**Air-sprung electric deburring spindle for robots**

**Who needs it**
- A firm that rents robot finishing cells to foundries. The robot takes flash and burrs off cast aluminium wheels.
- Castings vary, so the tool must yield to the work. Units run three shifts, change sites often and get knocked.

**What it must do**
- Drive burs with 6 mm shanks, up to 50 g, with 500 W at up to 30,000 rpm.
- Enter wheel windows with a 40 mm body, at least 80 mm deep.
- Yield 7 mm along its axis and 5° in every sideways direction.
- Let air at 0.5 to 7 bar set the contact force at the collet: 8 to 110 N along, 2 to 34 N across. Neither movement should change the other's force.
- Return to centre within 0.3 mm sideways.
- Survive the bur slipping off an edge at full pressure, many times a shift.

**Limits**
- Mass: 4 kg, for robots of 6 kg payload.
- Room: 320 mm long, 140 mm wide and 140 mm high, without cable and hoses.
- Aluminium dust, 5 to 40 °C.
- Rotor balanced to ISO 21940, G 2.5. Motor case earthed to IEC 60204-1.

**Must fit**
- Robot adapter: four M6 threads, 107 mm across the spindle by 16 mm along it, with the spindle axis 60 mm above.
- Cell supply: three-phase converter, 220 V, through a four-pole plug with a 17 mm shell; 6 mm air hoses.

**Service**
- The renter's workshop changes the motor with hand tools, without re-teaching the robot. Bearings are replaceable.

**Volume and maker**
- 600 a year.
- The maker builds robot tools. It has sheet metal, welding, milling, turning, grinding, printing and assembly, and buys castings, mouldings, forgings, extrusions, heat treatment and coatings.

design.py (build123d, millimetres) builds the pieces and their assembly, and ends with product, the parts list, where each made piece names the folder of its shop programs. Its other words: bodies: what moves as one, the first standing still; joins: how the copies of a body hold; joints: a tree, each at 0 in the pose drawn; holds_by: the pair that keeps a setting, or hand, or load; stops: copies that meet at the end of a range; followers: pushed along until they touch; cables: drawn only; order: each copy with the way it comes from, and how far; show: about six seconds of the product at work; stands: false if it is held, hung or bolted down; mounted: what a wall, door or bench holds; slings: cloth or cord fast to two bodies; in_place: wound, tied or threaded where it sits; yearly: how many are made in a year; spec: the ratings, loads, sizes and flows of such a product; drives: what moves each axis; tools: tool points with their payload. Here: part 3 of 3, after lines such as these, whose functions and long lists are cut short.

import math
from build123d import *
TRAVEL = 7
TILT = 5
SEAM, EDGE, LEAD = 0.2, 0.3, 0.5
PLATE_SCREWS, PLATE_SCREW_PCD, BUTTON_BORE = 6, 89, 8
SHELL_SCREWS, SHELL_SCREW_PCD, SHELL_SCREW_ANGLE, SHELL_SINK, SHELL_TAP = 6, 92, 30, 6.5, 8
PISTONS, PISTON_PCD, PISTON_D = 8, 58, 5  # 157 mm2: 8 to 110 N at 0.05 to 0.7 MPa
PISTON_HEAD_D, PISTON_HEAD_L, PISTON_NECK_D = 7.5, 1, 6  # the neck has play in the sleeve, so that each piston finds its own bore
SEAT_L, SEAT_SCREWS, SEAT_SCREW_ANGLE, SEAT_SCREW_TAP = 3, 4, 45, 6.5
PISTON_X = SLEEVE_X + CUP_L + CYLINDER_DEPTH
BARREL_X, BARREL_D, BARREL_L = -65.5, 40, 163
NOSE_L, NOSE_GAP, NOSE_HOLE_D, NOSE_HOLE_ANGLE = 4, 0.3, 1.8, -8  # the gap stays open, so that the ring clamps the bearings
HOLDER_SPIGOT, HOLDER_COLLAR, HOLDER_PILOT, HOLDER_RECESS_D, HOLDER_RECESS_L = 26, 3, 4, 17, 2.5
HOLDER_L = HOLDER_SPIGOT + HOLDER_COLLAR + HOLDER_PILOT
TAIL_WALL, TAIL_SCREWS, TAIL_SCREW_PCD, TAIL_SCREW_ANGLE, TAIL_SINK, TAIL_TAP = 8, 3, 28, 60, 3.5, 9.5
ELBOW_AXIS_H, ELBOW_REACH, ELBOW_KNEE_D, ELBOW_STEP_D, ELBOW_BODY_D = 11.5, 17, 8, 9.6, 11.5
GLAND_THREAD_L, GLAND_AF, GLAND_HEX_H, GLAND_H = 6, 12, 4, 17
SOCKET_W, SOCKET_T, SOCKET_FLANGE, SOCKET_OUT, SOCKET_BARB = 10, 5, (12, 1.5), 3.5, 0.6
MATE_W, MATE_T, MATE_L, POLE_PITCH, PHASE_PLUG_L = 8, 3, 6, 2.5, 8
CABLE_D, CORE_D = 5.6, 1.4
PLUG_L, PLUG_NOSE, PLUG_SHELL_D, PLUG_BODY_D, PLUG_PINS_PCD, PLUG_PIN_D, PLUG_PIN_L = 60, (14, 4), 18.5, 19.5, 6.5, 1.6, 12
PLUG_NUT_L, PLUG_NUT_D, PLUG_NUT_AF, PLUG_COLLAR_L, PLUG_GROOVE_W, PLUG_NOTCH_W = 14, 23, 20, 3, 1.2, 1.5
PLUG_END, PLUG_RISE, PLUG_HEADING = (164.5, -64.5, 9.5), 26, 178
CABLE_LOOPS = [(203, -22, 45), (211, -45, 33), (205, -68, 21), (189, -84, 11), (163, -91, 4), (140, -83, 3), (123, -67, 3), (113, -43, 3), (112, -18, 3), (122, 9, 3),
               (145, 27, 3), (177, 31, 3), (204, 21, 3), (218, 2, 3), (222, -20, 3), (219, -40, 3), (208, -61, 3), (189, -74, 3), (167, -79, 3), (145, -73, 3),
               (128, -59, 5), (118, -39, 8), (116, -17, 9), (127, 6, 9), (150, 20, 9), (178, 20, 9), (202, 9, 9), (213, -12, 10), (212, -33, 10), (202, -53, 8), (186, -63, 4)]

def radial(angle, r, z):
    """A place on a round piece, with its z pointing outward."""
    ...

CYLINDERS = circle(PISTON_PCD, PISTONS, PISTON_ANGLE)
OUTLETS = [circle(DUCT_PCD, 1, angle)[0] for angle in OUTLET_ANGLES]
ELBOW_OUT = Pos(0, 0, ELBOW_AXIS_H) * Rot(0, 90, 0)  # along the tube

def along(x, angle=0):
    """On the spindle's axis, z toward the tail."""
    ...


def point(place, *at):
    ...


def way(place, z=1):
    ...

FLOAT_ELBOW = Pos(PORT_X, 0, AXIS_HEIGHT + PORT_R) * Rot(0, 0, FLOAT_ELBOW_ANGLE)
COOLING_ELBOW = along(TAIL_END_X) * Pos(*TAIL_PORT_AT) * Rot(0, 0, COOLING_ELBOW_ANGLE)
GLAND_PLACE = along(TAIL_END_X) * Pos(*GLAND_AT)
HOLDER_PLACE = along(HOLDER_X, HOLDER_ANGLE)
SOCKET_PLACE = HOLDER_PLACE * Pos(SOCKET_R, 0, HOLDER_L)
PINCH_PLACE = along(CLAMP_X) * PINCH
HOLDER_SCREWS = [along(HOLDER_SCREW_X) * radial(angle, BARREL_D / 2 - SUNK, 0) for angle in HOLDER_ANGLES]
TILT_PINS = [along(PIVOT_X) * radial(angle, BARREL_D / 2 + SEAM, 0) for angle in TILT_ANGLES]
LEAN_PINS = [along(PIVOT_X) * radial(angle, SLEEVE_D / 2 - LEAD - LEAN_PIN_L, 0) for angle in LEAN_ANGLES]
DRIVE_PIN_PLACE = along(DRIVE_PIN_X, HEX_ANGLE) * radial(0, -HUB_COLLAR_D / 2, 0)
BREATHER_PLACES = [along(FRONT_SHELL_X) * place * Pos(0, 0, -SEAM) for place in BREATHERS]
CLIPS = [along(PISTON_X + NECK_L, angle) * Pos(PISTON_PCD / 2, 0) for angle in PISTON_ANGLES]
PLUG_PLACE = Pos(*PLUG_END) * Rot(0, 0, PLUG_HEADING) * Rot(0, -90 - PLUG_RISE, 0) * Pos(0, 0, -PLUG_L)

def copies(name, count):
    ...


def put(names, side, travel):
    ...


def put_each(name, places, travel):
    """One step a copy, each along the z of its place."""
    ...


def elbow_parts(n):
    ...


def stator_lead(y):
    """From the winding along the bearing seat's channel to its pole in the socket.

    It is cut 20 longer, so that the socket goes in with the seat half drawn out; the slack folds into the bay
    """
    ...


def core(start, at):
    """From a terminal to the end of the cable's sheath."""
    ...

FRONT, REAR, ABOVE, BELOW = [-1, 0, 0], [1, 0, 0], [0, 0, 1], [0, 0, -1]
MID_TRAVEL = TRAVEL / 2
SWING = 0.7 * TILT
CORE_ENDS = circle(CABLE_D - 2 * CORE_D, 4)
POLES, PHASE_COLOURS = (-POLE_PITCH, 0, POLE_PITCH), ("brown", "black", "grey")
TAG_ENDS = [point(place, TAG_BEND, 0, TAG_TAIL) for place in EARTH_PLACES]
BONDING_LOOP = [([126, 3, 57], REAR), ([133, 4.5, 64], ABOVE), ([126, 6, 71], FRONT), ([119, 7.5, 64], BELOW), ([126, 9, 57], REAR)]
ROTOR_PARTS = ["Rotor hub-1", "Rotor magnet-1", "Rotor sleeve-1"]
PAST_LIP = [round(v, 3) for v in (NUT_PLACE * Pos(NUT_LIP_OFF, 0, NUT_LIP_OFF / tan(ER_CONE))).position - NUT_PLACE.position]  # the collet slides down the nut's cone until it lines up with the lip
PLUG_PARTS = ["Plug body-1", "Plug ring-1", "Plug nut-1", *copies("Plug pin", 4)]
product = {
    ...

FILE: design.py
    # Supply: one rail, three phases at 220 V, 500 Hz and 1.7 A (3.4 A peak), from the cell's spindle converter, through the 5 A plug and a cable of 4 x 0.5 mm2.
    # The converter holds the fuses and the overcurrent and overload trips, and a pressure switch lets it run only with cooling air on.
    # Motor: pins 1 to 3 run through the phase plug and its socket to the winding. Pin 4 is earth: it goes to the tag on the rear bearing seat, and on to the tag in the tail cover.
    # There is no brake, encoder, sensor or fan: the converter runs and brakes the motor without sensors, and the cell's stop button takes its torque off.
    "cables": [
        {"d": CABLE_D, "finish": "black rubber", "through": [
            ["motor", point(GLAND_PLACE, 0, 0, -TAIL_WALL), REAR], ["motor", point(GLAND_PLACE, 0, 0, GLAND_H), REAR],
            *[["housing", list(at), list((Vector(after) - Vector(before)).normalized())]
              for before, at, after in zip([point(GLAND_PLACE, 0, 0, 1.8 * GLAND_H), *CABLE_LOOPS], CABLE_LOOPS, [*CABLE_LOOPS[1:], PLUG_END])],
            ["housing", list(PLUG_END), way(PLUG_PLACE, -1)], ["housing", point(PLUG_PLACE, 0, 0, PLUG_L - PLUG_NUT_L), way(PLUG_PLACE, -1)]]},
        *[{"d": CORE_D, "finish": f"{colour} plastic", "through": stator_lead(y)} for y, colour in zip(POLES, PHASE_COLOURS)],
        *[{"d": CORE_D, "finish": f"{colour} plastic", "through": core(point(SOCKET_PLACE, 0, y, SOCKET_OUT + PHASE_PLUG_L), at)} for y, at, colour in zip(POLES, CORE_ENDS, PHASE_COLOURS)],
        {"d": CORE_D, "finish": "green plastic", "through": core(TAG_ENDS[0], CORE_ENDS[3])},
        {"d": CORE_D, "finish": "green plastic", "through": [["motor", *at] for at in [(TAG_ENDS[0], REAR), *BONDING_LOOP, (TAG_ENDS[1], REAR)]]},
    ],
    "order": [
        {"group": "rotor", "steps": [
            {"put": ["Shaft-1"]},
            put(["Front bearing inner-1", "Front bearing outer-1"], REAR, 145), put(["Inner spacer-1", "Outer spacer-1"], REAR, 135), put(["Front bearing inner-2", "Front bearing outer-2"], REAR, 130),
            put("Locknut-1", REAR, 120), put("Front balance ring-1", REAR, 115), put("Drive pin-1", way(DRIVE_PIN_PLACE), 15), put(ROTOR_PARTS, REAR, 80), put("Rear balance ring-1", REAR, 30)]},
        {"group": "stator", "steps": [{"put": ["Stator-1", "Winding-1"]}, put("Coil sleeve-1", FRONT, 10), put("Coil sleeve-2", REAR, 10)]},
        {"group": "bearing seat", "steps": [
            {"put": ["Rear bearing seat-1"]}, put("Wave washer-1", FRONT, 15), put("Earth tag-1", REAR, 15), put("Earth screw-1", REAR, 15),
            {"put": ["Phase socket-1"], "path": [[HOLDER_SPIGOT - HOLDER_L - SOCKET_OUT - SEAM, 0, 0], way(HOLDER_PLACE * radial(0, 0, 0), 12)]}]},
        {"group": "tail", "steps": [{"put": ["Tail cover-1"]}, put("Earth tag-2", FRONT, 50), put("Earth screw-2", FRONT, 55), put("Cable gland-1", REAR, 15)]},
        {"group": "motor", "steps": [
            {"put": ["Barrel-1"]}, put("@stator", REAR, 100), put("@rotor", FRONT, 150), put("Nose ring-1", FRONT, 50),
            put(["Rear bearing inner-1", "Rear bearing outer-1"], REAR, 30), put("@bearing seat", REAR, 30),
            *put_each("Seat screw", HOLDER_SCREWS, 12),
            put("Phase plug-1", REAR, 10), put("@tail", REAR, 30), put(copies("Tail screw", TAIL_SCREWS), REAR, 80)]},
        {"group": "gimbal", "steps": [{"put": ["Carrier-1"]}, put("Gimbal ring-1", FRONT, 25), *put_each("Tilt pin", TILT_PINS, 18)]},
        {"group": "clamp", "steps": [{"put": ["Clamping ring-1"]}, put("Pinch screw-1", way(PINCH_PLACE), 30)]},
        *[{"group": f"{piston.lower()} {n}", "steps": [{"put": [f"{piston}-{n}"]}, {"put": [f"{seal}-{n}"], "in_place": "opened"}]}
          for piston, seal in (("Piston", "Piston seal"), ("Centring piston", "Cup seal")) for n in range(1, PISTONS + 1)],
        {"group": "cylinders", "steps": [{"put": ["Cylinder ring-1"]}, put("Anti-spin pin-1", FRONT, 20), {"put": copies("Gallery seal", 2), "in_place": "opened"}]},
        # Bores, seals, piston tips, gimbal and sleeve take a thin PTFE grease. The pinch screw is tightened with the barrel's shoulder against the flange.
        {"group": "cartridge", "steps": [
            {"put": ["Pivot sleeve-1"]}, *[put(f"@piston {n}", FRONT, 55) for n in range(1, PISTONS + 1)], *put_each("Piston clip", [place * radial(180, 0, 0) for place in CLIPS], 10),
            *[put(f"@centring piston {n}", FRONT, 40) for n in range(1, PISTONS + 1)], put("Seat ring-1", FRONT, 30), put(copies("Seat ring screw", SEAT_SCREWS), FRONT, 35),
            put("@gimbal", FRONT, 25), *put_each("Lean pin", LEAN_PINS, 15), put("@cylinders", REAR, 20),
            put("@motor", REAR, 180), {"put": ["Key-1"], "path": [[0, 0, 4], [-15, 0, 0]]}, put("@clamp", FRONT, 115)]},
        {"group": "front", "steps": [{"put": ["Front shell-1"]}, put("Buffer-1", REAR, 45), put("Liner-1", REAR, 40), *put_each("Breather", BREATHER_PLACES, 10)]},
        {"put": ["Foot-1"]}, put("Dowel-1", ABOVE, 12), put("Rear shell-1", ABOVE, 20), put(copies("Foot screw", 4), BELOW, 20), put("Dowel-2", FRONT, 12),
        put("@cartridge", FRONT, 160), put("@front", FRONT, 160), put(copies("Shell screw", SHELL_SCREWS), REAR, 45),
        put("Boot-1", FRONT, 105), put("Front plate-1", FRONT, 105), put(copies("Front plate screw", PLATE_SCREWS), FRONT, 20), put("Garter spring-1", FRONT, 95),
        put("Boot-2", REAR, 100), put("Rear plate-1", REAR, 100), put(copies("Rear plate screw", PLATE_SCREWS), REAR, 20), put("Garter spring-2", REAR, 90),
        put(elbow_parts(1), ABOVE, 12), put(elbow_parts(2), REAR, 25),
        {"group": "chuck", "steps": [{"put": ["Collet nut-1"]}, {"put": ["Collet-1"], "path": [PAST_LIP, [20, 0, 0]]}]}, put("@chuck", FRONT, 20),
        put(PLUG_PARTS, ABOVE, 40),
    ],
    "show": [
        {"move": {"spindle": 720}, "seconds": 0.8},
        {"move": {"spindle": 1440, "tilt": TILT}, "seconds": 0.8},
        {"move": {"spindle": 1800, "tilt": SWING, "lean": SWING}, "seconds": 0.4},
        {"move": {"spindle": 2160, "tilt": 0, "lean": TILT}, "seconds": 0.4},
        {"move": {"spindle": 2880, "float": MID_TRAVEL, "tilt": -TILT, "lean": 0}, "seconds": 0.8},
        {"move": {"spindle": 3600, "float": TRAVEL, "tilt": 0, "lean": -TILT}, "seconds": 0.8},
        {"move": {"spindle": 4320, "float": 0, "lean": 0}, "seconds": 0.7},
        {"move": {"spindle": 5040, "float": TRAVEL}, "seconds": 0.8},
        {"move": {"spindle": 5760, "float": 0}, "seconds": 0.8},
    ],
    "stands": False,
    "mounted": ["Foot-1"],
    "spec": {
        "grams": 3200, "volts": 220, "watts": 500,
        "loads": [{"on": "Collet-1", "newtons": 110, "way": REAR}, {"on": "Collet-1", "newtons": 37, "way": ABOVE}, {"in": "Cylinder ring-1", "bar": 7}, {"in": "Pivot sleeve-1", "bar": 7}],
        "flows": [{"of": "air", "bar": 2, "in": point(COOLING_ELBOW * ELBOW_OUT, 0, 0, ELBOW_REACH - 1), "out": point(along(BARREL_X, NOSE_HOLE_ANGLE), *OUTLETS[0], 1 - NOSE_L), "bore": 1.5},
                  {"of": "air", "bar": 7, "in": point(FLOAT_ELBOW * ELBOW_OUT, 0, 0, ELBOW_REACH - 1), "out": point(along(PISTON_X), *CYLINDERS[PISTONS // 2], -2 * PISTON_HEAD_L), "bore": 0.8}],
    },
}
